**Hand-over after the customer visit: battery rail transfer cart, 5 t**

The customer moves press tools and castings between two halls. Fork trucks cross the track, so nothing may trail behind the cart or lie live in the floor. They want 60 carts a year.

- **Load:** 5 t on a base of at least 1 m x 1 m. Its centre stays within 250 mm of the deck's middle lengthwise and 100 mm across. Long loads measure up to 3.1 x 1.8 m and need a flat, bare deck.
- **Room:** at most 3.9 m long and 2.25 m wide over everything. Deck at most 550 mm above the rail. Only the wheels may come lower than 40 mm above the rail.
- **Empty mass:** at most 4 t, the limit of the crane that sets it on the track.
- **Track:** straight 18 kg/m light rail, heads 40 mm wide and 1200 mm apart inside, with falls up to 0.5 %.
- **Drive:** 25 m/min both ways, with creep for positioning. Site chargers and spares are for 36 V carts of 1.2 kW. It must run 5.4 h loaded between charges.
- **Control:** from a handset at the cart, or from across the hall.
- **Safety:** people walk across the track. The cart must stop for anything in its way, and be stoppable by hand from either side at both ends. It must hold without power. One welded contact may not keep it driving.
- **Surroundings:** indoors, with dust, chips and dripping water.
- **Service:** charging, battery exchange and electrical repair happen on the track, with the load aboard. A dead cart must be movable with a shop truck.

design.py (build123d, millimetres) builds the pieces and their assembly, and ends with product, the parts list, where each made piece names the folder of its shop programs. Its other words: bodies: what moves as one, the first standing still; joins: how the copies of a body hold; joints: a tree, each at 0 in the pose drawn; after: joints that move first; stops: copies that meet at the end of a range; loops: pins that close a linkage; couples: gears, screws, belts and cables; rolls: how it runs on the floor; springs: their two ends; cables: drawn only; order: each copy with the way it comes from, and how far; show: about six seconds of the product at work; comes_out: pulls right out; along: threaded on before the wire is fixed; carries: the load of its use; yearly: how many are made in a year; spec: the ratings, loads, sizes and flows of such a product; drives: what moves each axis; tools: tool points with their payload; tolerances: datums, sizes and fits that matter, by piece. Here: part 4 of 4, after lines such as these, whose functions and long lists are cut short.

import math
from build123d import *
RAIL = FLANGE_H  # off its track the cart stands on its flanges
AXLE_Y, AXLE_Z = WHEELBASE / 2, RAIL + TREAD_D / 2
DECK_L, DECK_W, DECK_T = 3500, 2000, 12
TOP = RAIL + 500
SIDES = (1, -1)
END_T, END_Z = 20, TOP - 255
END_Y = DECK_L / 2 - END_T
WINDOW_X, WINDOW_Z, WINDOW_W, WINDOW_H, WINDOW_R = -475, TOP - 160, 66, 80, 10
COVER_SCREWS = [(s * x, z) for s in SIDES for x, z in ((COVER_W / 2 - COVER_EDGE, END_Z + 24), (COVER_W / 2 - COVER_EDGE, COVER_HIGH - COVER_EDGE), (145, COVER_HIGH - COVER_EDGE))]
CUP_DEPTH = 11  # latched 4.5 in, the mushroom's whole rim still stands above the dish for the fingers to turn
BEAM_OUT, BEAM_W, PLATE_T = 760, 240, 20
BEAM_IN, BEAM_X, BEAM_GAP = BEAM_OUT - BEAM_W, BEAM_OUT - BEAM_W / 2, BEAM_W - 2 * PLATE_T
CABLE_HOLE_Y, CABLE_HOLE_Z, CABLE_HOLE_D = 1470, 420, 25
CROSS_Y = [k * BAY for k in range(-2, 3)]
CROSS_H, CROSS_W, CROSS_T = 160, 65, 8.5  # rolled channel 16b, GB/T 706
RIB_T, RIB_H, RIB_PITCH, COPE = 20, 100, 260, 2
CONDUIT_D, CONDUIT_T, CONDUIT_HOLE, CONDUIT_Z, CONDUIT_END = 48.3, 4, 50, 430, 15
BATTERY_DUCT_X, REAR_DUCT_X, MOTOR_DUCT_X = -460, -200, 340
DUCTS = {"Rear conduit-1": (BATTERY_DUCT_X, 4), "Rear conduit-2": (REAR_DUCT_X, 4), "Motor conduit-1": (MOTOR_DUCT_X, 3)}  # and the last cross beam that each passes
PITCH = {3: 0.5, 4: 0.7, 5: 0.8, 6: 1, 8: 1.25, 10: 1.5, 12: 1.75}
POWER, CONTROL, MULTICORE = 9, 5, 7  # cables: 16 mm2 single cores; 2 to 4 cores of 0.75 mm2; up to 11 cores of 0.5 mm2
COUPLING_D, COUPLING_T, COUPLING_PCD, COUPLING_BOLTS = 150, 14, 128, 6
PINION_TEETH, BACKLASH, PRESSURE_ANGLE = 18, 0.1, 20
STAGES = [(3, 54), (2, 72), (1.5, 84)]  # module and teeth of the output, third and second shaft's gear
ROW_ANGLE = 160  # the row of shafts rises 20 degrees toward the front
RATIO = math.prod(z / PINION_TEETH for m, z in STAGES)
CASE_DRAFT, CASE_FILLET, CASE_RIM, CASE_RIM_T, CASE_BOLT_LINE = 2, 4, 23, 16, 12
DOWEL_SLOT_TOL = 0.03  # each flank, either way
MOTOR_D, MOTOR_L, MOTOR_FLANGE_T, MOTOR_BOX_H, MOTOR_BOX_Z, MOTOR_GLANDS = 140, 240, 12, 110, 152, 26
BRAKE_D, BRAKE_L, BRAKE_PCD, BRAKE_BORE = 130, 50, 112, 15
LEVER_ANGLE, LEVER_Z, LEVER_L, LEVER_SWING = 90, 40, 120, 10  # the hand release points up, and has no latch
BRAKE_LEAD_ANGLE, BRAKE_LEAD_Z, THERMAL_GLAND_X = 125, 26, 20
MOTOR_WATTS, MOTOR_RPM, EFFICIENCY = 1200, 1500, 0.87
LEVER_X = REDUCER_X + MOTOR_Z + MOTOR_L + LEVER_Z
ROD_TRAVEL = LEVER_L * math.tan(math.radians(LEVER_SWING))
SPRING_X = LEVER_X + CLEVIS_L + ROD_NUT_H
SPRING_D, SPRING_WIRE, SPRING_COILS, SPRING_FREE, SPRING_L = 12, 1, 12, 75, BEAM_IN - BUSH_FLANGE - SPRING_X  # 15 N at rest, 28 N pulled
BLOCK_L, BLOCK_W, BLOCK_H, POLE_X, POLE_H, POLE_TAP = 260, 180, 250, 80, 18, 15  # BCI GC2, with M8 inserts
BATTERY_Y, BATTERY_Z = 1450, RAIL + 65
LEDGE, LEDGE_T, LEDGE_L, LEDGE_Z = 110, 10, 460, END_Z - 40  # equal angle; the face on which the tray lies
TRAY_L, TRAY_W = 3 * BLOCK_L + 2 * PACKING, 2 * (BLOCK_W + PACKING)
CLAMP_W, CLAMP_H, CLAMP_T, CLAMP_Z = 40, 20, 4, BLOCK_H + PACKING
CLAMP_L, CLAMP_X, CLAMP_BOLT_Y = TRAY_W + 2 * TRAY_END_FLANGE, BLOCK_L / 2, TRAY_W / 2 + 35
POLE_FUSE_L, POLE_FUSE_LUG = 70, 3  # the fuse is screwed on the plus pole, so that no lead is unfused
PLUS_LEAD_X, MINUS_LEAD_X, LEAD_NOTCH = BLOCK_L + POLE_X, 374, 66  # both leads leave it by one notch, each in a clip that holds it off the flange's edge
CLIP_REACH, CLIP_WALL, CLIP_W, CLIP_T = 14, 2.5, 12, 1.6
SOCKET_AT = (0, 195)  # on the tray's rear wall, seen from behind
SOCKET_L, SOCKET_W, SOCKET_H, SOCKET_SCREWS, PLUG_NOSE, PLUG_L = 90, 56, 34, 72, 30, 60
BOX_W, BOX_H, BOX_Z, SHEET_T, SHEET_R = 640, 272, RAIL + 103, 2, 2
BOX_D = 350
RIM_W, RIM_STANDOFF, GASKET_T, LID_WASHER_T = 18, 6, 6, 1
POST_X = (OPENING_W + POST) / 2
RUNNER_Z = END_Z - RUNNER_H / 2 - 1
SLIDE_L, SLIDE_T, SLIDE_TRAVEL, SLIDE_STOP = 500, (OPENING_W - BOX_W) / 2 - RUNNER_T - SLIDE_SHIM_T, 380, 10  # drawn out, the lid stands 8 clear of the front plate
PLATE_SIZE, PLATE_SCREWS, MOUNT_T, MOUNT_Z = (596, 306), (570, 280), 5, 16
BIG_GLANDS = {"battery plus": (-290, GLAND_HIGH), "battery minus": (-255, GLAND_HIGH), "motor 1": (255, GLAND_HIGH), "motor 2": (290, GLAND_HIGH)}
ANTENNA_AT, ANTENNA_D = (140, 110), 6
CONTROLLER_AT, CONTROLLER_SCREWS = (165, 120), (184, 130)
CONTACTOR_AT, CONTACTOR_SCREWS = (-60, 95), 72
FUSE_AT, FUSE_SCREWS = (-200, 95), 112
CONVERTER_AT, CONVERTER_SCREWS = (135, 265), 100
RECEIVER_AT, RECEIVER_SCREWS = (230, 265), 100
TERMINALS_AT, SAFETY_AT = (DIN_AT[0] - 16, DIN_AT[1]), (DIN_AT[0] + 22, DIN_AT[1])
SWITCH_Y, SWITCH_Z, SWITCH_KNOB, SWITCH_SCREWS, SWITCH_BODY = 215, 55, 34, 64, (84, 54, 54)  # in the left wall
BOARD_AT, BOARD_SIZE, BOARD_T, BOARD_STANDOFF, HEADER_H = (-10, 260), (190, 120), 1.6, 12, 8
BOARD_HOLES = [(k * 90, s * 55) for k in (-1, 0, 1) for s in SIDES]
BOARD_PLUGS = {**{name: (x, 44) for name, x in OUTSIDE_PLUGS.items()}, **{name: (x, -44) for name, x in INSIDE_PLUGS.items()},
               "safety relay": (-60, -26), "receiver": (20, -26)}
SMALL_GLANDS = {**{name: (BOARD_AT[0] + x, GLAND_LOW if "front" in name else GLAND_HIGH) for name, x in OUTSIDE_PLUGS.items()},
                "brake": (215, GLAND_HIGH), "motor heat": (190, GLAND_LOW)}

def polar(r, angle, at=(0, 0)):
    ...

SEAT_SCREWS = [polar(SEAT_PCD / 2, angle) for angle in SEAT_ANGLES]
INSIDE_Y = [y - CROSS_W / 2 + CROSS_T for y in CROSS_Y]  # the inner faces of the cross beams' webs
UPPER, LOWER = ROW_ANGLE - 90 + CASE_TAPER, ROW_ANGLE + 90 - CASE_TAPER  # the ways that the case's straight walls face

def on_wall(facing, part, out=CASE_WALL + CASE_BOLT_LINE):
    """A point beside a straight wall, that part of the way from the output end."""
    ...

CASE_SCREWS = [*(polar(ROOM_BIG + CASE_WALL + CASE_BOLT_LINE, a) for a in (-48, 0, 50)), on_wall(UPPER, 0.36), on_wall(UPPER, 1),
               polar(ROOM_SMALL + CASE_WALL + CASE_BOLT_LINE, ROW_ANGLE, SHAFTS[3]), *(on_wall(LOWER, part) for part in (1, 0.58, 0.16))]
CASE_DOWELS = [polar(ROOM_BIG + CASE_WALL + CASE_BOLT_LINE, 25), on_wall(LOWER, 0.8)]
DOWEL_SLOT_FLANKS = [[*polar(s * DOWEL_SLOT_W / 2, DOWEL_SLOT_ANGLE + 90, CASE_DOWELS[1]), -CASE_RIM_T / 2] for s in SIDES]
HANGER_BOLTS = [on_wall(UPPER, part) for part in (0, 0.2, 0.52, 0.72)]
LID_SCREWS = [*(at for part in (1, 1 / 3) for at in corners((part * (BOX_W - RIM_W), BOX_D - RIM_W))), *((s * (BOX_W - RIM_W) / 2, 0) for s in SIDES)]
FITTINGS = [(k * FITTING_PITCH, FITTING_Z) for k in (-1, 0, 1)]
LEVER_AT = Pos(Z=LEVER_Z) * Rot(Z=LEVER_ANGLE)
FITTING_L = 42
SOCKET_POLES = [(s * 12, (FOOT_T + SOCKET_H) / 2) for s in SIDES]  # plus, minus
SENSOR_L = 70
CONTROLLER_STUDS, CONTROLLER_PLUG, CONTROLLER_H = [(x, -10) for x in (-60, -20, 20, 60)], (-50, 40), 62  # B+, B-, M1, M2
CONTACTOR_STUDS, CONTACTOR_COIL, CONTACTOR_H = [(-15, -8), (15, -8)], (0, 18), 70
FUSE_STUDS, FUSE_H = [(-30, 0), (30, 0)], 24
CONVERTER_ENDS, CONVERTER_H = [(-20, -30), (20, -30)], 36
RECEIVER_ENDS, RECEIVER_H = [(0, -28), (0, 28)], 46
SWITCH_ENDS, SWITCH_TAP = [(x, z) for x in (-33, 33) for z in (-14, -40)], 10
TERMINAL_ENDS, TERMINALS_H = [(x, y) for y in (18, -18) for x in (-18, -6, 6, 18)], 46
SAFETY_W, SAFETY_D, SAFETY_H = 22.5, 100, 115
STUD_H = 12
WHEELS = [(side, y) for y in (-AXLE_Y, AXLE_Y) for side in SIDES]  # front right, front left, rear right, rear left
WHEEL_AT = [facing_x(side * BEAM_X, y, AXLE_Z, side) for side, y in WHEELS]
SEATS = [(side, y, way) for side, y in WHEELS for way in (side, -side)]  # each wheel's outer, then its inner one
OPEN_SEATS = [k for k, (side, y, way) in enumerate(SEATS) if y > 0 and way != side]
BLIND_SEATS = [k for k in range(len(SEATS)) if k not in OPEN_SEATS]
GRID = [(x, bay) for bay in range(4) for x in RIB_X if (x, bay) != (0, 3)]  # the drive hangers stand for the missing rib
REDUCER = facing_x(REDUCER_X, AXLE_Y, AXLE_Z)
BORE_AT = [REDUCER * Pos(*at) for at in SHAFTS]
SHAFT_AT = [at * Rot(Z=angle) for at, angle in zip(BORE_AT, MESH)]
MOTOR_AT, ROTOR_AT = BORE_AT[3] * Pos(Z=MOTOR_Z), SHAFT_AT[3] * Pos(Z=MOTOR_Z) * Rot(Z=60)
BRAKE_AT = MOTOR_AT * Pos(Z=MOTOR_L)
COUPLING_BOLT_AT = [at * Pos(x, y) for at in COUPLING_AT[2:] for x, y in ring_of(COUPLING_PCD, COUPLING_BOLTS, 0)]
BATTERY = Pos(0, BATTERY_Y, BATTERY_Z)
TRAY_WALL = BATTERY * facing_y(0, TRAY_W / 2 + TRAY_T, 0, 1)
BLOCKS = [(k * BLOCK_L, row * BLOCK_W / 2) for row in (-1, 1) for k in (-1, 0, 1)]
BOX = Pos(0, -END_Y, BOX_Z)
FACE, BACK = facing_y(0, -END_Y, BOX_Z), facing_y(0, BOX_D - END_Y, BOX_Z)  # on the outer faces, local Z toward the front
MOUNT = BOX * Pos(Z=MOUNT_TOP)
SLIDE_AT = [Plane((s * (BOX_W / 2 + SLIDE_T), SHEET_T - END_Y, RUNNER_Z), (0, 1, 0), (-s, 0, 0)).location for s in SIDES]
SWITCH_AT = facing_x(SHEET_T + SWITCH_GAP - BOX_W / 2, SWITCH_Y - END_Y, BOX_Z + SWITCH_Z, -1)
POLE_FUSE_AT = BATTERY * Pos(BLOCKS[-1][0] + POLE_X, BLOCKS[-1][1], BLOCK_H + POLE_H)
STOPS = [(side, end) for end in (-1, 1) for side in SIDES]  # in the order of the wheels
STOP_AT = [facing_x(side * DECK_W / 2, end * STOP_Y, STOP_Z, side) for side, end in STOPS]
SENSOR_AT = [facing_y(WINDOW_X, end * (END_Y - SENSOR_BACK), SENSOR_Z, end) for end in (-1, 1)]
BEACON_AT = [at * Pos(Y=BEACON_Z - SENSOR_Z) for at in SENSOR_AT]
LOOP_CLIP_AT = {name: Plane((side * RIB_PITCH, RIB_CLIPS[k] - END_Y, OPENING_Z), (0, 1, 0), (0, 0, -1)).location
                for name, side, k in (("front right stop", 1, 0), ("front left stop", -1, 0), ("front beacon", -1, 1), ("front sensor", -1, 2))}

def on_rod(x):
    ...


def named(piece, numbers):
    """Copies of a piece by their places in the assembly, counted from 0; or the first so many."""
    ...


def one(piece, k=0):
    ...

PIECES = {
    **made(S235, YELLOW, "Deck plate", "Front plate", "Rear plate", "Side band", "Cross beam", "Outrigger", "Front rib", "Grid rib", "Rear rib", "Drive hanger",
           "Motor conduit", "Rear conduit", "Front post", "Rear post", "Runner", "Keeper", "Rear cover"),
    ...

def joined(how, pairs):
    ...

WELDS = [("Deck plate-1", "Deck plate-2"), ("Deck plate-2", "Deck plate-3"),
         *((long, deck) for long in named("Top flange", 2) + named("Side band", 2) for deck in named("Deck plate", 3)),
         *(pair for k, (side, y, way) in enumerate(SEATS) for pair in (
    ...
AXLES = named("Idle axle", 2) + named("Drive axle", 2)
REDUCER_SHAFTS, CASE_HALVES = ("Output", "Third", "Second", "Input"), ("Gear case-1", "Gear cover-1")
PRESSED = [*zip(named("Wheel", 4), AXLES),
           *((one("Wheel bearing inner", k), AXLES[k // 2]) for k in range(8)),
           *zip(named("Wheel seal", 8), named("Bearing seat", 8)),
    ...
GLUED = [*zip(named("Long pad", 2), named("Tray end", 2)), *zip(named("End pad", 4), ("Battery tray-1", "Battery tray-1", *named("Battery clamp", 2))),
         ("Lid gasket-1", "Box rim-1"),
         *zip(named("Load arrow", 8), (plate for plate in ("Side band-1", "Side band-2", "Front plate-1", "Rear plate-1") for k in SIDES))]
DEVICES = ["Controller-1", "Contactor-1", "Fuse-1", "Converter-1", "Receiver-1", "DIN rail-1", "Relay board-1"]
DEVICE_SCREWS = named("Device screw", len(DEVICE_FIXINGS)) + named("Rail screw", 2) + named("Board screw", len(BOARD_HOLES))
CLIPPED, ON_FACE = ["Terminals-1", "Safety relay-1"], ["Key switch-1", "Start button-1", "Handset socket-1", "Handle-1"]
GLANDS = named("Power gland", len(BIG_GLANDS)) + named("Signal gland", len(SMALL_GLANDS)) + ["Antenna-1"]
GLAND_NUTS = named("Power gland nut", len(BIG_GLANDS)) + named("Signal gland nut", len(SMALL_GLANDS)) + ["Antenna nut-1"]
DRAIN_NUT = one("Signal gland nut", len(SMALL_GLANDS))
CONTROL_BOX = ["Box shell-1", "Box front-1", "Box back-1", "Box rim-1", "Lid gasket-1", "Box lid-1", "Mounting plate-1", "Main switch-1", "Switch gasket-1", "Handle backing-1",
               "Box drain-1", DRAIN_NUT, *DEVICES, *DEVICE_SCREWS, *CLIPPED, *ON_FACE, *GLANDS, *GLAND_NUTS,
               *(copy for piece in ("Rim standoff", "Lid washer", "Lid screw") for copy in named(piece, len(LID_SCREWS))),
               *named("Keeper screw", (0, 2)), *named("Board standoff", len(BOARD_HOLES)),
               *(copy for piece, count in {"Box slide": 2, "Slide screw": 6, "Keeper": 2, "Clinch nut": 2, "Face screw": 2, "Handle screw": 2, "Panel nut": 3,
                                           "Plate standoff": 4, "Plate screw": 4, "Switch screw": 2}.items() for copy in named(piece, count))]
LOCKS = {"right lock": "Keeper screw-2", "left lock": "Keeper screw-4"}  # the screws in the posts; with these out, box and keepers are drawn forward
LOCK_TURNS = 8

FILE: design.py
def wheel_body(k):
    return [one("Wheel", k), AXLES[k], one("Wheel key", k), *named("Wheel bearing inner", (2 * k, 2 * k + 1))]


def shaft_body(shaft):
    return [*(f"{shaft} {part}-1" for part in ("shaft", "gear", "key", "spacer")), *named(f"{shaft} bearing inner", 2)]


def world(place, *point):
    return [round(v, 2) for v in (place * Pos(*point)).position]


def way_of(place, *way):
    return [round(v, 4) for v in (place * Pos(*way)).position - place.position]


RIGHT, LEFT, FRONT, REAR, ABOVE, BELOW = [1, 0, 0], [-1, 0, 0], [0, -1, 0], [0, 1, 0], [0, 0, 1], [0, 0, -1]


def put(copies, way=None, travel=60):
    step = {"put": [copies] if isinstance(copies, str) else copies}
    return {**step, "from": way, "travel": travel} if way else step


def put_from_below(copies, way, travel, aside=0):
    """Brought up under the frame, so far aside of an axle, then moved into place against that way."""
    return {**put(copies), "path": [[travel * v for v in way], *([[0, aside, 0]] if aside else []), [0, 0, -TOP]]}


def put_in_box(copies, way, travel):
    """Lowered through the box's rim, then moved into place against that way."""
    return {**put(copies), "path": [[travel * v for v in way], [0, 0, BOX_H]]}


def group(name, *steps):
    return {"group": name, "steps": list(steps)}


def rings(bearing, numbers):
    return named(f"{bearing} bearing inner", numbers) + named(f"{bearing} bearing outer", numbers)


def frame_steps():
    """The frame is built on its deck, upside down; then it is stress relieved, and its cheeks and hangers are machined in line."""
    yield from (put("Deck plate-1"), put("Deck plate-2", REAR), put("Deck plate-3", REAR), put(named("Top flange", 2), BELOW))
    yield from (put(named(piece, count), BELOW, 450) for piece, count in (("Cheek", 8), ("Housing end", 8), ("Beam rib", 6), ("Middle web", 4), ("End web", 8),
                                                                        ("Middle flange", 2), ("End flange", 4)))
    for bay in range(5):
        yield put(one("Cross beam", bay), BELOW, 450)
        if bay < 4:
            ribs = named("Grid rib", [k for k, (x, b) in enumerate(GRID) if b == bay]) + (named("Drive hanger", 2) if bay == 3 else [])
            yield {"put": ribs, "path": [[0, CROSS_W, 0], [0, 0, -450]]}
    yield {"put": named("Rear rib", 3), "path": [[0, CROSS_W, 0], [0, 0, -450]]}
    yield put(list(DUCTS), FRONT, 2 * END_Y)
    yield put(named("Front rib", 3) + named("Outrigger", 10) + named("Sensor bracket", 2) + named("Front post", 2) + named("Rear post", 2), BELOW, 450)
    yield from (put(named("Runner", 2) + named("Battery ledge", 2), BELOW, 300), put("Side band-1", RIGHT), put("Side band-2", LEFT))
    yield from (put("Front plate-1", FRONT), put("Rear plate-1", REAR))
    yield from (put_from_below(named("Conduit bush", (0, 2, 4)), FRONT, 20), put_from_below(named("Conduit bush", (3, 5)), REAR, 70))
    yield {"put": ["Conduit bush-2"], "path": [[0, 70, 0], [LEDGE, 0, 0], [0, 0, -TOP]]}


def bearing_steps(seat):
    """One end of an axle: the seat with its seal, the bearing, and the cap."""
    out = [SEATS[seat][2], 0, 0]
    yield from (group(f"seat {seat + 1}", put(one("Bearing seat", seat)), put(one("Wheel seal", seat), out, 60)), put(f"@seat {seat + 1}", out, 280), put(rings("Wheel", [seat]), out, 260))
    if seat in OPEN_SEATS:
        k = OPEN_SEATS.index(seat)
        yield from (group(f"open cap {k + 1}", put(one("Open cap", k)), put(one("Shaft seal", k), [-out[0], 0, 0], 30)), put(f"@open cap {k + 1}", out, 240))
    else:
        yield put(one("Blind cap", BLIND_SEATS.index(seat)), out, 30)
    yield put([*named("Cap screw", range(4 * seat, 4 * seat + 4)), one("Grease nipple", seat)], out, 40)


def wheel_steps():
    """Each wheel unit is built on the bench. A coupling's key goes in after the seal has passed, and its hub is pressed on while the axle's bare
    outer end stands on the press, so that no bearing takes the force. The unit is lifted into its housing whole, and comes down again with the drive in place."""
    for k, (side, y) in enumerate(WHEELS):
        key_way, outer, inner = way_of(WHEEL_AT[k], 1, 0, 0), 2 * k, 2 * k + 1
        coupling = (put(one("Coupling key", k), key_way, 20), put(one("Coupling half", k), [-side, 0, 0], 100)) if y > 0 else ()
        yield group(f"wheel unit {k + 1}", put(AXLES[k]), put(one("Wheel key", k), key_way, 20), put(one("Wheel", k), [side, 0, 0], 200),
                    *bearing_steps(inner), *coupling, *bearing_steps(outer))
        yield put(f"@wheel unit {k + 1}", BELOW, 350)
        for seat in (outer, inner):
            screws, out = range(4 * seat, 4 * seat + 4), [SEATS[seat][2], 0, 0]
            yield from (put_from_below(one("Seat screw", j), out, 70) for j in sorted(screws, key=lambda j: -SEAT_SCREWS[j % 4][1]))


def release_steps():
    yield from (put_from_below("Rod bush-1", RIGHT, 25), put_from_below("Rod bush-2", LEFT, 25))
    yield from (group("release rod", put("Release rod-1"), put("Release handle-1", RIGHT, 20)), put("@release rod", RIGHT, 560))
    yield from (put_from_below(copy, LEFT, 90) for copy in ("Release spring-1", "Rod nut-1", "Clevis-1"))


def drive_steps():
    for k, (shaft, side) in enumerate(zip(REDUCER_SHAFTS, (LEFT, RIGHT, RIGHT, None))):
        gear_on = (put(f"{shaft} key-1", way_of(SHAFT_AT[k], 1, 0, 0), 20), put(f"{shaft} gear-1", side, 240), put(f"{shaft} spacer-1", side, 200)) if side else ()
        yield group(f"{shaft} shaft", put(f"{shaft} shaft-1"), *gear_on, put(rings(shaft, [0]), RIGHT, 220), put(rings(shaft, [1]), LEFT, 220))
    yield group("gear train", put("@Output shaft"), *(put(f"@{shaft} shaft", way_of(REDUCER, *polar(1, ROW_ANGLE), 0), 100) for shaft in REDUCER_SHAFTS[1:]))
    yield group("gear case", put("Gear case-1"), put(named("Case dowel", 2), LEFT, 30))
    yield group("motor", put(["Motor stator-1", "Motor rotor-1"]), put("Jaw key-2", way_of(ROTOR_AT, 1, 0, 0), 20), put("Jaw hub-2", LEFT, 40),
                put("Jaw set screw-2", way_of(ROTOR_AT, -1, 0, 0), 14), put("Brake key-1", way_of(ROTOR_AT, 1, 0, 0), 20),
                put(["Brake magnet-1", "Brake disc-1", "Brake lever-1"], RIGHT, 40), put(named("Brake screw", 3), RIGHT, 70))
    yield group("drive", put("Gear cover-1"), put("@gear train", RIGHT, 320), put("@gear case", RIGHT, 290),
                put([*named("Case screw", len(CASE_SCREWS)), "Drain plug-1", "Breather plug-1", "Level plug-1"], LEFT, 100),
                put(["Shaft seal-3", "Input seal-1"], RIGHT, 200), put("Shaft seal-4", LEFT, 120),
                put("Jaw key-1", way_of(SHAFT_AT[3], 1, 0, 0), 20), put("Jaw hub-1", RIGHT, 40), put("Jaw set screw-1", way_of(SHAFT_AT[3], -1, 0, 0), 14),
                put("Spider-1", RIGHT, 30), put("Lantern-1", RIGHT, 60),
                put(named("Lantern screw", 4), RIGHT, 110), put("@motor", RIGHT, 70), put(named("Motor screw", 4), RIGHT, 30),
                put(named("Coupling key", 2), REAR, 20), put("Coupling half-1", RIGHT, 100), put("Coupling half-2", LEFT, 100))
    yield from (put("@drive", BELOW, 400), put(named("Hanger shim", 2 * len(HANGER_BOLTS)), way_of(REDUCER, *polar(1, UPPER - 90), 0), 260))
    for k, (out, inward) in enumerate(((RIGHT, LEFT), (LEFT, RIGHT))):
        six = range(k * COUPLING_BOLTS, (k + 1) * COUPLING_BOLTS)
        yield from (put_from_below(one("Hanger bolt", j), out, 40, 110 - HANGER_BOLTS[j % 4][0]) for j in reversed(range(4 * k, 4 * k + 4)))
        for j in six:
            aside = math.copysign(60, world(COUPLING_BOLT_AT[j], 0, 0, 0)[1] - AXLE_Y)
            yield from (put_from_below(one("Coupling bolt", j), out, 50, aside), put_from_below(one("Coupling nut", j), inward, 25, aside))


def electric_steps():
    for k, (side, end) in enumerate(STOPS):
        out, inward = [side, 0, 0], [-side, 0, 0]
        yield group(f"stop {k + 1}", put(one("Stop cup", k)), put(one("Stop button", k), out, 80), put(one("Panel nut", 3 + k), inward, 50))
        yield from (put(f"@stop {k + 1}", out, 80), put(named("Cup screw", range(4 * k, 4 * k + 4)), out, 15))
        yield from (put(one("Cable bush", 2 * k), out, 25), put_from_below(one("Cable bush", 2 * k + 1), inward, 25 if end < 0 else 140, 60))
    for k, (out, inward) in enumerate(((FRONT, REAR), (REAR, FRONT))):
        way_in = [[80 * v for v in inward], *[[LEDGE, 0, 0]] * k, [0, 0, -TOP]]  # the rear nuts come round the battery's ledge
        yield from (put(one("Beacon", k), out, 90), {"put": [one("Panel nut", 7 + k)], "path": way_in})
        yield from (put(one("Obstacle sensor", k), out, 110), {"put": [one("Sensor nut", k)], "path": way_in})
    yield from (put(named("Loop clip", 4), BELOW, 20), put(named("Clip screw", range(2, 6)), BELOW, 20))
    yield from (group(f"clamp {k + 1}", put(one("Battery clamp", k)), put(one("End pad", 2 + k), BELOW, 10)) for k in (0, 1))
    yield group("battery", put("Battery tray-1"), put("Tray end-1", REAR), put("Tray end-2", FRONT), put(named("Tray nut", 4), ABOVE, 20),
                put("Long pad-1", FRONT, 20), put("Long pad-2", REAR, 20), put("End pad-1", LEFT, 20), put("End pad-2", RIGHT, 20),
                *(put(block, ABOVE, 280) for block in named("Battery", 6)), put("@clamp 1", ABOVE, 30), put("@clamp 2", ABOVE, 30),
                put(named("Clamp bolt", 4), ABOVE, 40), put(named("Clamp nut", 4), BELOW, 25),
                put(["Charge socket-1", "Battery plug-1"], REAR, 70), put(named("Socket screw", 2), REAR, 60), put("Battery fuse-1", ABOVE, 30), put("Fuse screw-1", ABOVE, 30),
                put(named("Lead clip", 2), ABOVE, 20), put(named("Clip screw", 2), ABOVE, 20),
                put(named("Lid spacer", 4), ABOVE, 20), put("Battery lid-1", ABOVE, 50), put(named("Spacer screw", 4), ABOVE, 20))
    yield from ({"put": ["@battery"], "path": [[0, 0, 5], [0, 560, 0]]}, put(named("Tray washer", 4), BELOW, 10), put(named("Tray bolt", 4), BELOW, 40))
    yield from (put("Rear cover-1", REAR, 30), put(named("Cover screw", len(COVER_SCREWS)), REAR, 30))
    yield group("panel", put("Mounting plate-1"), put(named("Board standoff", len(BOARD_HOLES)), BELOW, 20), put(DEVICES, ABOVE, 20),
                put(DEVICE_SCREWS, ABOVE, 90), put(CLIPPED, ABOVE, 20))
    yield from (group("face", put("Box front-1"), put(named("Clinch nut", 2), REAR, 20)), group("rim", put("Box rim-1"), put(named("Rim standoff", len(LID_SCREWS)), BELOW, 10)))
    yield group("box", put("Box shell-1"), put("@face", FRONT), put("Box back-1", REAR), put("@rim", ABOVE), put("Box drain-1", BELOW, 15), put(DRAIN_NUT, ABOVE, BOX_H),
                put(["Box slide-1", "Slide rail-1"], RIGHT), put_in_box(named("Slide screw", 3), LEFT, 40),
                put(["Box slide-2", "Slide rail-2"], LEFT), put_in_box(named("Slide screw", (3, 4, 5)), RIGHT, 40),
                put(named("Plate standoff", 4), BELOW, 20), put("@panel", ABOVE, 280), put(named("Plate screw", 4), ABOVE, 270),
                *({"put": [copy], "path": [[22, 0, 0], [0, 0, BOX_H / 2], [RIM_W + 4, 0, 0], [0, 0, BOX_H / 2]]} for copy in ("Switch gasket-1", "Main switch-1")),
                put(named("Switch screw", 2), LEFT, 15), put_in_box("Handle backing-1", REAR, 30), put(named("Face screw", 2), FRONT, 15),
                put(ON_FACE, FRONT, 50), put_in_box(named("Panel nut", 3) + named("Handle screw", 2), REAR, 50),
                put(GLANDS, REAR, 15), put_in_box(GLAND_NUTS, FRONT, 30), put("Lid gasket-1", ABOVE, 15), put("Box lid-1", ABOVE, 40),
                *(put(named(piece, len(LID_SCREWS)), ABOVE, 15) for piece in ("Lid washer", "Lid screw")))
    yield from (put("@box", FRONT, SLIDE_L + 40), put(named("Keeper", 2), FRONT, 30), put(named("Keeper screw", 4), FRONT, 30))
    yield from (put(named("Slide shim", 12), BELOW, 150), put(named("Runner screw", 3), RIGHT, 35), put(named("Runner screw", (3, 4, 5)), LEFT, 35))
    yield from (put(named("Load arrow", (2 * k, 2 * k + 1)), way, 20) for k, way in enumerate((RIGHT, LEFT, FRONT, REAR)))


def body_at(point):
    """A cable goes with the control box as far as the bottom of its loop."""
    return "control box" if abs(point.X) < BOX_W / 2 and point.Y < BOX_D - END_Y + 70 and point.Z < BOX_Z + BOX_H else "frame"


def cable(d, colour, *corners):
    """A cable along straight runs between corners, bent at each with a radius of 3.3 diameters."""
    points = [Vector(*corner) for corner in corners]
    ways = [(b - a).normalized() for a, b in zip(points, points[1:])]
    through = [(body_at(points[0]), points[0], ways[0])]
    for point, before, after in zip(points[1:], ways, ways[1:]):
        back, body = 3.3 * d * math.tan(math.radians(before.get_angle(after)) / 2), body_at(point)
        through += [(body, point - before * back, before), (body, point + after * back, after)] if back > 0.5 else [(body, point, after)]
    through.append((body_at(points[-1]), points[-1], ways[-1]))
    return {"d": d, "finish": f"{colour} rubber", "through": [[body, [round(v, 2) for v in at], [round(v, 4) for v in way]] for body, at, way in through]}

def terminal(at, end, high):
    return world(MOUNT, at[0] + end[0], at[1] + end[1], high)


def plug(name):
    return world(BOX, BOARD_AT[0] + BOARD_PLUGS[name][0], BOARD_AT[1] + BOARD_PLUGS[name][1], MOUNT_Z + BOARD_STANDOFF + BOARD_T + HEADER_H)


def over(start, end, z):
    """From a terminal up to that height, across, and down to another."""
    return start, (*start[:2], z), (*end[:2], z), end


def to_face(start, k, *by, aside=0):
    """From a terminal to the back of a fitting on the box's face."""
    x, y, z = world(FACE, FITTINGS[k][0] + aside, FITTINGS[k][1], -FITTING_L)
    return start, (*start[:2], z), *((*world(BOX, *at, 0)[:2], z) for at in by), (x, y + 26, z), (x, y, z)


LOOP_Z, LOOP_KNEE = RAIL + 130, END_Z + 40  # each loop hangs between its gland and a clip or a conduit's mouth


def out_of_box(start, gland, up):
    """From a terminal out through the box's back, round a loop that is longer than the slides' travel asks, and up again so far behind the box."""
    x, y, z = world(BACK, *{**BIG_GLANDS, **SMALL_GLANDS}[gland], 0)
    down = 56 if gland in BIG_GLANDS or "front" in gland else 40
    across = [(x, y - 44, z)] if abs(start[0] - x) > 1 else []
    return start, (*start[:2], z), *across, (x, y + down, z), (x, y + down, LOOP_Z), (x, y + up, LOOP_Z), (x, y + up, LOOP_KNEE)


def through_duct(start, gland, x, dz, end, up=120):
    loop = out_of_box(start, gland, up)
    return *loop, (x, loop[-1][1], CONDUIT_Z + dz), (x, end, CONDUIT_Z + dz)


def to_front(name, x, up):
    """Out of the box, up to its clip under a front rib, and over the slide."""
    (rib, y, z), out = world(LOOP_CLIP_AT[name], CLIP_REACH, 0, CONTROL / 2 + CLIP_WALL), math.copysign(RIB_T, x)
    return *out_of_box(plug(name), name, up), (rib - out, y, z), (rib + out, y, z), (x, BOX_D - END_Y, z)


def to_rear(name, dx, dz, up, x, z):
    """Through the signal conduit, and along the inside of the last cross beam to that x."""
    duct = through_duct(plug(name), name, REAR_DUCT_X + dx, dz, INSIDE_Y[-1] + 48 + dz, up)
    return *duct, (*duct[-1][:2], z), (x, duct[-1][1], z)


def to_stop(k):
    """Through the main beam."""
    (side, end), (x, y, z) = STOPS[k], world(STOP_AT[k], 0, 0, -CUP_DEPTH - FITTING_L)
    return *((side * at, end * CABLE_HOLE_Y, CABLE_HOLE_Z) for at in (BEAM_IN - 25, BEAM_OUT + 50)), (x - side * 40, y, z), (x, y, z)


def to_back_of(place, length):
    return world(place, 0, 0, -length - 35), world(place, 0, 0, -length)


def on_tray(x, y, z):
    """A point before the tray's rear wall."""
    return world(TRAY_WALL, x, y, z)


def to_plug(gland, switch, k):
    """From the main switch through the battery's conduit and along the left ledge to the cart's plug."""
    end = on_tray(SOCKET_AT[0] + SOCKET_L / 2 + PLUG_L, SOCKET_AT[1] + SOCKET_POLES[k][0], SOCKET_POLES[k][1])
    duct, x = through_duct(switch, gland, BATTERY_DUCT_X + 18 * k - 9, 0, PAST_BEAMS), LEDGE_T + POWER - BEAM_IN
    return *duct, (x, PAST_BEAMS + 60 * k, end[2]), (x, *end[1:]), end


def to_socket(x, end):
    """Through its clip and out under the battery's lid, down over the tray's flange and across to the socket."""
    z = BATTERY_Z + CLAMP_Z + POWER / 2 + CLIP_WALL
    return (x, BATTERY_Y + TRAY_W / 2 + CLIP_W, z), (x, BEHIND_TRAY, z), (x, BEHIND_TRAY, end[2]), (end[0] + 150, BEHIND_TRAY, end[2]), (end[0] + 40, *end[1:]), end


def link(a, b):
    """From pole to pole, arching over a clamp."""
    start, end = Vector(*a), Vector(*b)
    rise, run = Vector(0, 0, LINK_RISE), (end - start).normalized() * 25
    return a, tuple(start + rise + run), tuple(end + rise - run), b


PAST_BEAMS, LINK_RISE = CROSS_Y[-1] + 80, 19
POLES = [[world(BATTERY, x + s * POLE_X, y, BLOCK_H + POLE_H) for s in (-1, 1)] for x, y in BLOCKS]
LINKS = [*((POLES[k][1], POLES[k + 1][0]) for k in (0, 1, 3, 4)), (POLES[0][0], POLES[3][0])]
PLUS_END, MINUS_POLE = world(POLE_FUSE_AT, 0, POLE_FUSE_L, 0), POLES[2][1]
B_PLUS, B_MINUS, M1, M2 = (terminal(CONTROLLER_AT, end, CONTROLLER_H + STUD_H) for end in CONTROLLER_STUDS)
CONTROLLER_KEY, CONTROLLER_SIGNALS = (terminal(CONTROLLER_AT, (CONTROLLER_PLUG[0] + dx, CONTROLLER_PLUG[1]), CONTROLLER_H + STUD_H) for dx in (-10, 6))
SWITCH_IN_PLUS, SWITCH_IN_MINUS, SWITCH_PLUS, SWITCH_MINUS = (world(SWITCH_AT, x, SWITCH_BODY[1] / 2, z) for x, z in SWITCH_ENDS)
FUSE_IN, FUSE_OUT = (terminal(FUSE_AT, end, FUSE_H + STUD_H) for end in FUSE_STUDS)
SOCKET_PLUS, SOCKET_MINUS = (on_tray(SOCKET_AT[0] - SOCKET_L / 2, SOCKET_AT[1] + y, z) for y, z in SOCKET_POLES)
BEHIND_TRAY, MINUS_Z = BATTERY_Y + CLAMP_L / 2 + 22, MINUS_POLE[2] + POWER / 2
CONTACT_IN, CONTACT_OUT, COIL = (terminal(CONTACTOR_AT, end, CONTACTOR_H + STUD_H) for end in (*CONTACTOR_STUDS, CONTACTOR_COIL))
CONVERTER_OUT, CONVERTER_IN = (terminal(CONVERTER_AT, end, CONVERTER_H + STUD_H) for end in CONVERTER_ENDS)
RECEIVER_PLUG, RECEIVER_COAX = (terminal(RECEIVER_AT, end, RECEIVER_H + STUD_H) for end in RECEIVER_ENDS)
TERMINALS = [terminal(TERMINALS_AT, end, TERMINALS_H) for end in TERMINAL_ENDS]
SAFETY_END = terminal(SAFETY_AT, (0, SAFETY_D / 2 - 10), SAFETY_H - 30)
MOTOR_ENDS = [world(MOTOR_AT, 0, MOTOR_BOX_H + 12, MOTOR_BOX_Z + s * MOTOR_GLANDS / 2) for s in (-1, 1)]
THERMAL_END = world(MOTOR_AT, THERMAL_GLAND_X, MOTOR_BOX_H + 12, MOTOR_BOX_Z)
BRAKE_END, BEFORE_BRAKE = (world(BRAKE_AT, *polar(BRAKE_D / 2 + out, BRAKE_LEAD_ANGLE), BRAKE_LEAD_Z) for out in (10, 50))
COAX_END = world(BACK, *ANTENNA_AT, 10)

# 36 V, 40 A rated and 80 A peak: six 6 V blocks in series - 100 A fuse on the plus pole - socket on the tray - the cart's plug - main switch (both poles) - 80 A fuse -
# contactor - controller B+, B- - M1, M2 - motor.
# Charging, 30 A: the charger's plug takes the place of the cart's in that one socket, so the whole cart is dead while it charges.
# 36 V, 4 A: 5 A fuse in the terminals - key switch - converter, and the controller's key input. From there the controller precharges its capacitors,
# and only then grounds the contactor's coil.
# 24 V, 5 A: converter - 4 A fuse on the relay board, which feeds safety relay, receiver or handset, sensors, contactor coil (0.35 A), brake (1.25 A) and beacons (0.4 A).
# Stop chain, two channels: safety relay - the four stop buttons - the handset's stop, or its socket's cap - the receiver's stop relays - safety relay.
# Its three contacts feed the contactor's coil, the controller's enable input and the brake, each by itself, so that any stop cuts the motor twice and lets
# the brake fall in. The start button or the radio resets it through the contactor's mirror contact: a welded contactor allows no new start.
# The key picks one station. At "handset" it bridges the receiver's stop relays, and K3 and K4 cut the receiver off and pass the handset's commands.
# In transmitter, receiver and handset alike, each direction passes two contacts in series, worked separately: if one welds, the other still opens.
# Overload: the controller allows 80 A for 10 s, then 40 A, and trips on a stall. The motor's thermal switch lies in its enable input, on a cable of its own.
# Either way it lets the brake fall in, and drives again only after the command has been at zero.
# Forward and reverse reach the controller through the obstacle sensor of that end. Its field is set 2200 wide about the cart's middle and 3000 long; from 540 ahead
# its 140 degrees take in the cart's whole width. The speed, 0 to 25 m/min, comes as 0 to 5 V from the receiver or the handset's knob.
# Either direction starts both beacons through K1. A second later the controller pulls K2, which lifts the brake and keeps the beacons on. The motor has no encoder.
# Both poles are insulated from the frame, and nothing aboard is over 45 V; the charger stands at the wall.
# A cable of several cores ends at one point, though its cores go to neighbouring terminals; lugs, pole boots, the board's plugs and ties are left out
CABLES = [
    *(cable(POWER, "black", *link(a, b)) for a, b in LINKS),
    cable(POWER, "red", PLUS_END, *to_socket(PLUS_LEAD_X, SOCKET_PLUS)),
    cable(POWER, "black", (*MINUS_POLE[:2], MINUS_Z), (MINUS_LEAD_X, MINUS_POLE[1] + 50, MINUS_Z), (MINUS_LEAD_X, PLUS_END[1], MINUS_Z),
          *to_socket(MINUS_LEAD_X, SOCKET_MINUS)),
    cable(POWER, "red", *to_plug("battery plus", SWITCH_IN_PLUS, 0)),
    cable(POWER, "black", *to_plug("battery minus", SWITCH_IN_MINUS, 1)),
    cable(POWER, "red", *over(SWITCH_PLUS, FUSE_IN, BOX_Z + 115)),
    cable(POWER, "red", *over(FUSE_OUT, CONTACT_IN, BOX_Z + 155)),
    cable(POWER, "red", *over(CONTACT_OUT, B_PLUS, BOX_Z + 160)),
    cable(POWER, "black", *over(SWITCH_MINUS, B_MINUS, BOX_Z + 185)),
    *(cable(POWER, "orange", *through_duct(stud, f"motor {k + 1}", MOTOR_DUCT_X + dx, -4, CROSS_Y[3] + 10), (*end[:2], CONDUIT_Z - 4), end)
      for k, (stud, dx, end) in enumerate(zip((M1, M2), (-9, 9), MOTOR_ENDS))),
    cable(CONTROL, "grey", *through_duct(plug("brake"), "brake", MOTOR_DUCT_X + 4, 10, CROSS_Y[3] + 20, 100), (*BEFORE_BRAKE[:2], CONDUIT_Z - 10), BEFORE_BRAKE, BRAKE_END),
    cable(CONTROL, "grey", *through_duct(plug("motor heat"), "motor heat", MOTOR_DUCT_X - 4, 10, CROSS_Y[3] + 20, 107), (*THERMAL_END[:2], CONDUIT_Z + 10), THERMAL_END),
    cable(MULTICORE, "red", *over(FUSE_OUT, TERMINALS[4], BOX_Z + 100)),
    cable(MULTICORE, "black", *over(SWITCH_MINUS, TERMINALS[6], BOX_Z + 108)),
    cable(CONTROL, "grey", *to_face(TERMINALS[5], 0, FUSE_AT, aside=-4)),
    cable(CONTROL, "grey", *over(TERMINALS[3], CONVERTER_IN, BOX_Z + 160)),
    cable(CONTROL, "grey", *over(TERMINALS[7], CONTROLLER_KEY, BOX_Z + 148)),
    cable(CONTROL, "grey", *over(CONVERTER_OUT, plug("supply"), BOX_Z + 90)),
    cable(CONTROL, "grey", *over(plug("contactor"), COIL, BOX_Z + 122)),
    cable(MULTICORE, "grey", *over(plug("safety relay"), SAFETY_END, BOX_Z + 135)),
    cable(MULTICORE, "grey", *over(plug("controller"), CONTROLLER_SIGNALS, BOX_Z + 120)),
    cable(MULTICORE, "grey", *over(plug("receiver"), RECEIVER_PLUG, BOX_Z + 105)),
    cable(MULTICORE, "grey", *to_face(plug("key"), 0, aside=4)),
    cable(CONTROL, "grey", *to_face(plug("start"), 1)),
    cable(MULTICORE, "grey", *to_face(plug("handset"), 2, (CONTROLLER_AT[0] - 100, CONTROLLER_AT[1] - 40))),
    cable(3, "black", RECEIVER_COAX, (*RECEIVER_COAX[:2], COAX_END[2]), (COAX_END[0], COAX_END[1] - 20, COAX_END[2]), COAX_END),
    cable(CONTROL, "grey", *to_front("front right stop", POST_X + 50, 92), *to_stop(0)),
    cable(CONTROL, "grey", *to_front("front left stop", -POST_X - 50, 92), *to_stop(1)),
    cable(CONTROL, "grey", *to_front("front sensor", WINDOW_X, 106), *to_back_of(SENSOR_AT[0], SENSOR_L)),
    cable(CONTROL, "grey", *to_front("front beacon", WINDOW_X + 20, 99), *to_back_of(BEACON_AT[0], FITTING_L)),
    cable(CONTROL, "grey", *to_rear("rear right stop", 8, 6, 134, BEAM_IN - 25, 390), *to_stop(2)),
    cable(CONTROL, "grey", *to_rear("rear left stop", -8, -6, 113, 25 - BEAM_IN, 390), *to_stop(3)),
    cable(CONTROL, "grey", *to_rear("rear sensor", 8, -6, 120, WINDOW_X + 45, 370), *to_back_of(SENSOR_AT[1], SENSOR_L)),
    cable(CONTROL, "grey", *to_rear("rear beacon", -8, 6, 127, WINDOW_X + 35, 390), *to_back_of(BEACON_AT[1], FITTING_L)),
]
WHEEL_TORQUE = round(MOTOR_WATTS * 60 / (2 * math.pi * MOTOR_RPM) * RATIO * EFFICIENCY)
SHAFT_JOINTS = ("drive wheels", "third shaft", "second shaft", "motor rotor")

product = {
    "name": "Battery rail transfer cart, 5 t",
    "yearly": 60,
    "pieces": PIECES,
    "bodies": {
        "frame": named("Deck plate", 3),
        # The gear couplings let both axles lean and float a little against the output shaft; all three turn as one body here
        "drive wheels": [*wheel_body(2), *wheel_body(3), *shaft_body("Output"), *named("Coupling half", 4), *named("Coupling key", 4),
                         *named("Coupling bolt", 2 * COUPLING_BOLTS), *named("Coupling nut", 2 * COUPLING_BOLTS)],
        "right idle wheel": wheel_body(0),
        "left idle wheel": wheel_body(1),
        "third shaft": shaft_body("Third"),
        "second shaft": shaft_body("Second"),
        "motor rotor": ["Motor rotor-1", "Brake disc-1", "Brake key-1", "Input shaft-1", "Spider-1", *named("Jaw hub", 2), *named("Jaw key", 2), *named("Jaw set screw", 2),
                        *named("Input bearing inner", 2)],
        "brake release": ["Brake lever-1"],
        "release rod": ["Release rod-1", "Clevis-1", "Rod nut-1", "Release handle-1"],
        "control box": CONTROL_BOX,
        **{name: [screw] for name, screw in LOCKS.items()},
    },
    # Screws in tapped holes are set with thread locker; those through the control box's walls, and the gear case's joint, with liquid gasket; these, its oil and the grease are left out
    "joins": [*joined("weld", WELDS), *joined("press", PRESSED), *joined("glue", GLUED), *joined("snap", ((copy, "DIN rail-1") for copy in CLIPPED))],
    "joints": [*({"name": name, "type": "hinge", "on": "frame", "moves": name, "at": world(at, 0, 0, 0), "axis": RIGHT}
                 for name, at in (*zip(SHAFT_JOINTS, BORE_AT), ("right idle wheel", WHEEL_AT[0]), ("left idle wheel", WHEEL_AT[1]))),
               {"name": "brake release", "type": "hinge", "on": "frame", "moves": "brake release", "at": world(BRAKE_AT * LEVER_AT, 0, 0, 0),
                "axis": way_of(BRAKE_AT * LEVER_AT, 0, -1, 0), "range": [0, LEVER_SWING]},
               {"name": "release rod", "type": "slide", "on": "frame", "moves": "release rod", "at": world(on_rod(BEAM_X), 0, 0, 0), "axis": RIGHT,
                "range": [0, round(ROD_TRAVEL, 2)]},
               *({"name": name, "type": "screw", "on": "frame", "moves": name, "at": [s * POST_X, -END_Y, RUNNER_Z], "axis": FRONT, "pitch": PITCH[6],
                  "range": [0, 360 * LOCK_TURNS], "comes_out": True} for s, name in zip(SIDES, LOCKS)),
               {"name": "control box", "type": "slide", "on": "frame", "moves": "control box", "at": world(SLIDE_AT[0], 0, 0, 0), "axis": FRONT,
                "range": [0, SLIDE_TRAVEL], "after": {name: 360 * LOCK_TURNS for name in LOCKS}}],
    "stops": [{"joint": "control box", "at": at, "between": ["Box slide-1", "Slide rail-1"]} for at in (0, SLIDE_TRAVEL)],
    "loops": [{"between": ["brake release", "release rod"], "type": "slot", "along": ABOVE, "at": world(on_rod(LEVER_X), 0, 0, 0), "axis": REAR}],
    "springs": [{"copy": "Release spring-1", "from": ["release rod", world(on_rod(SPRING_X), 0, 0, 0)], "to": ["frame", world(on_rod(SPRING_X), 0, 0, SPRING_L)]}],
    "couples": [{"follows": SHAFT_JOINTS[k + 1], "drive": SHAFT_JOINTS[k], "ratio": -teeth / PINION_TEETH,
                 "between": [f"{REDUCER_SHAFTS[k + 1]} shaft-1", f"{REDUCER_SHAFTS[k]} gear-1"]} for k, (module, teeth) in enumerate(STAGES)],
    "drives": [{"joint": "drive wheels", "by": ["Motor stator-1", "Motor rotor-1"], "rated": WHEEL_TORQUE, "peak": 2 * WHEEL_TORQUE,
                "speed": round(MOTOR_RPM * 6 / RATIO), "brake": True}],
    "rolls": {"along": REAR, "wheels": [["drive wheels", "Wheel-3"], ["drive wheels", "Wheel-4"], ["right idle wheel", "Wheel-1"], ["left idle wheel", "Wheel-2"]],
              "driven_by": "drive wheels"},
    "tools": [{"on": "Deck plate-2", "at": [0, 0, TOP], "payload_kg": 5000}],
    "carries": [{"on": named("Deck plate", 3), "newtons": 49000}],
    "tolerances": {"Gear cover": {"datums": [[*on_wall(LOWER, 0.4), 0], [*CASE_DOWELS[0], -CASE_RIM_T / 2], DOWEL_SLOT_FLANKS[0]],
                                  "features": [{"at": flank, "place": DOWEL_SLOT_TOL} for flank in DOWEL_SLOT_FLANKS]}},
    "cables": CABLES,
    "order": [*frame_steps(), *wheel_steps(), *release_steps(), *drive_steps(), *electric_steps()],
    "show": [{"move": {"drive wheels": 400}, "seconds": 2.5}, {"light": True, "seconds": 0.5}, {"move": {"drive wheels": 0}, "seconds": 2.5}],
    "spec": {"size": [DECK_L, DECK_W, TOP], "grams": 3600000, "volts": 36, "watts": MOTOR_WATTS, "run_hours": 5.4},
}
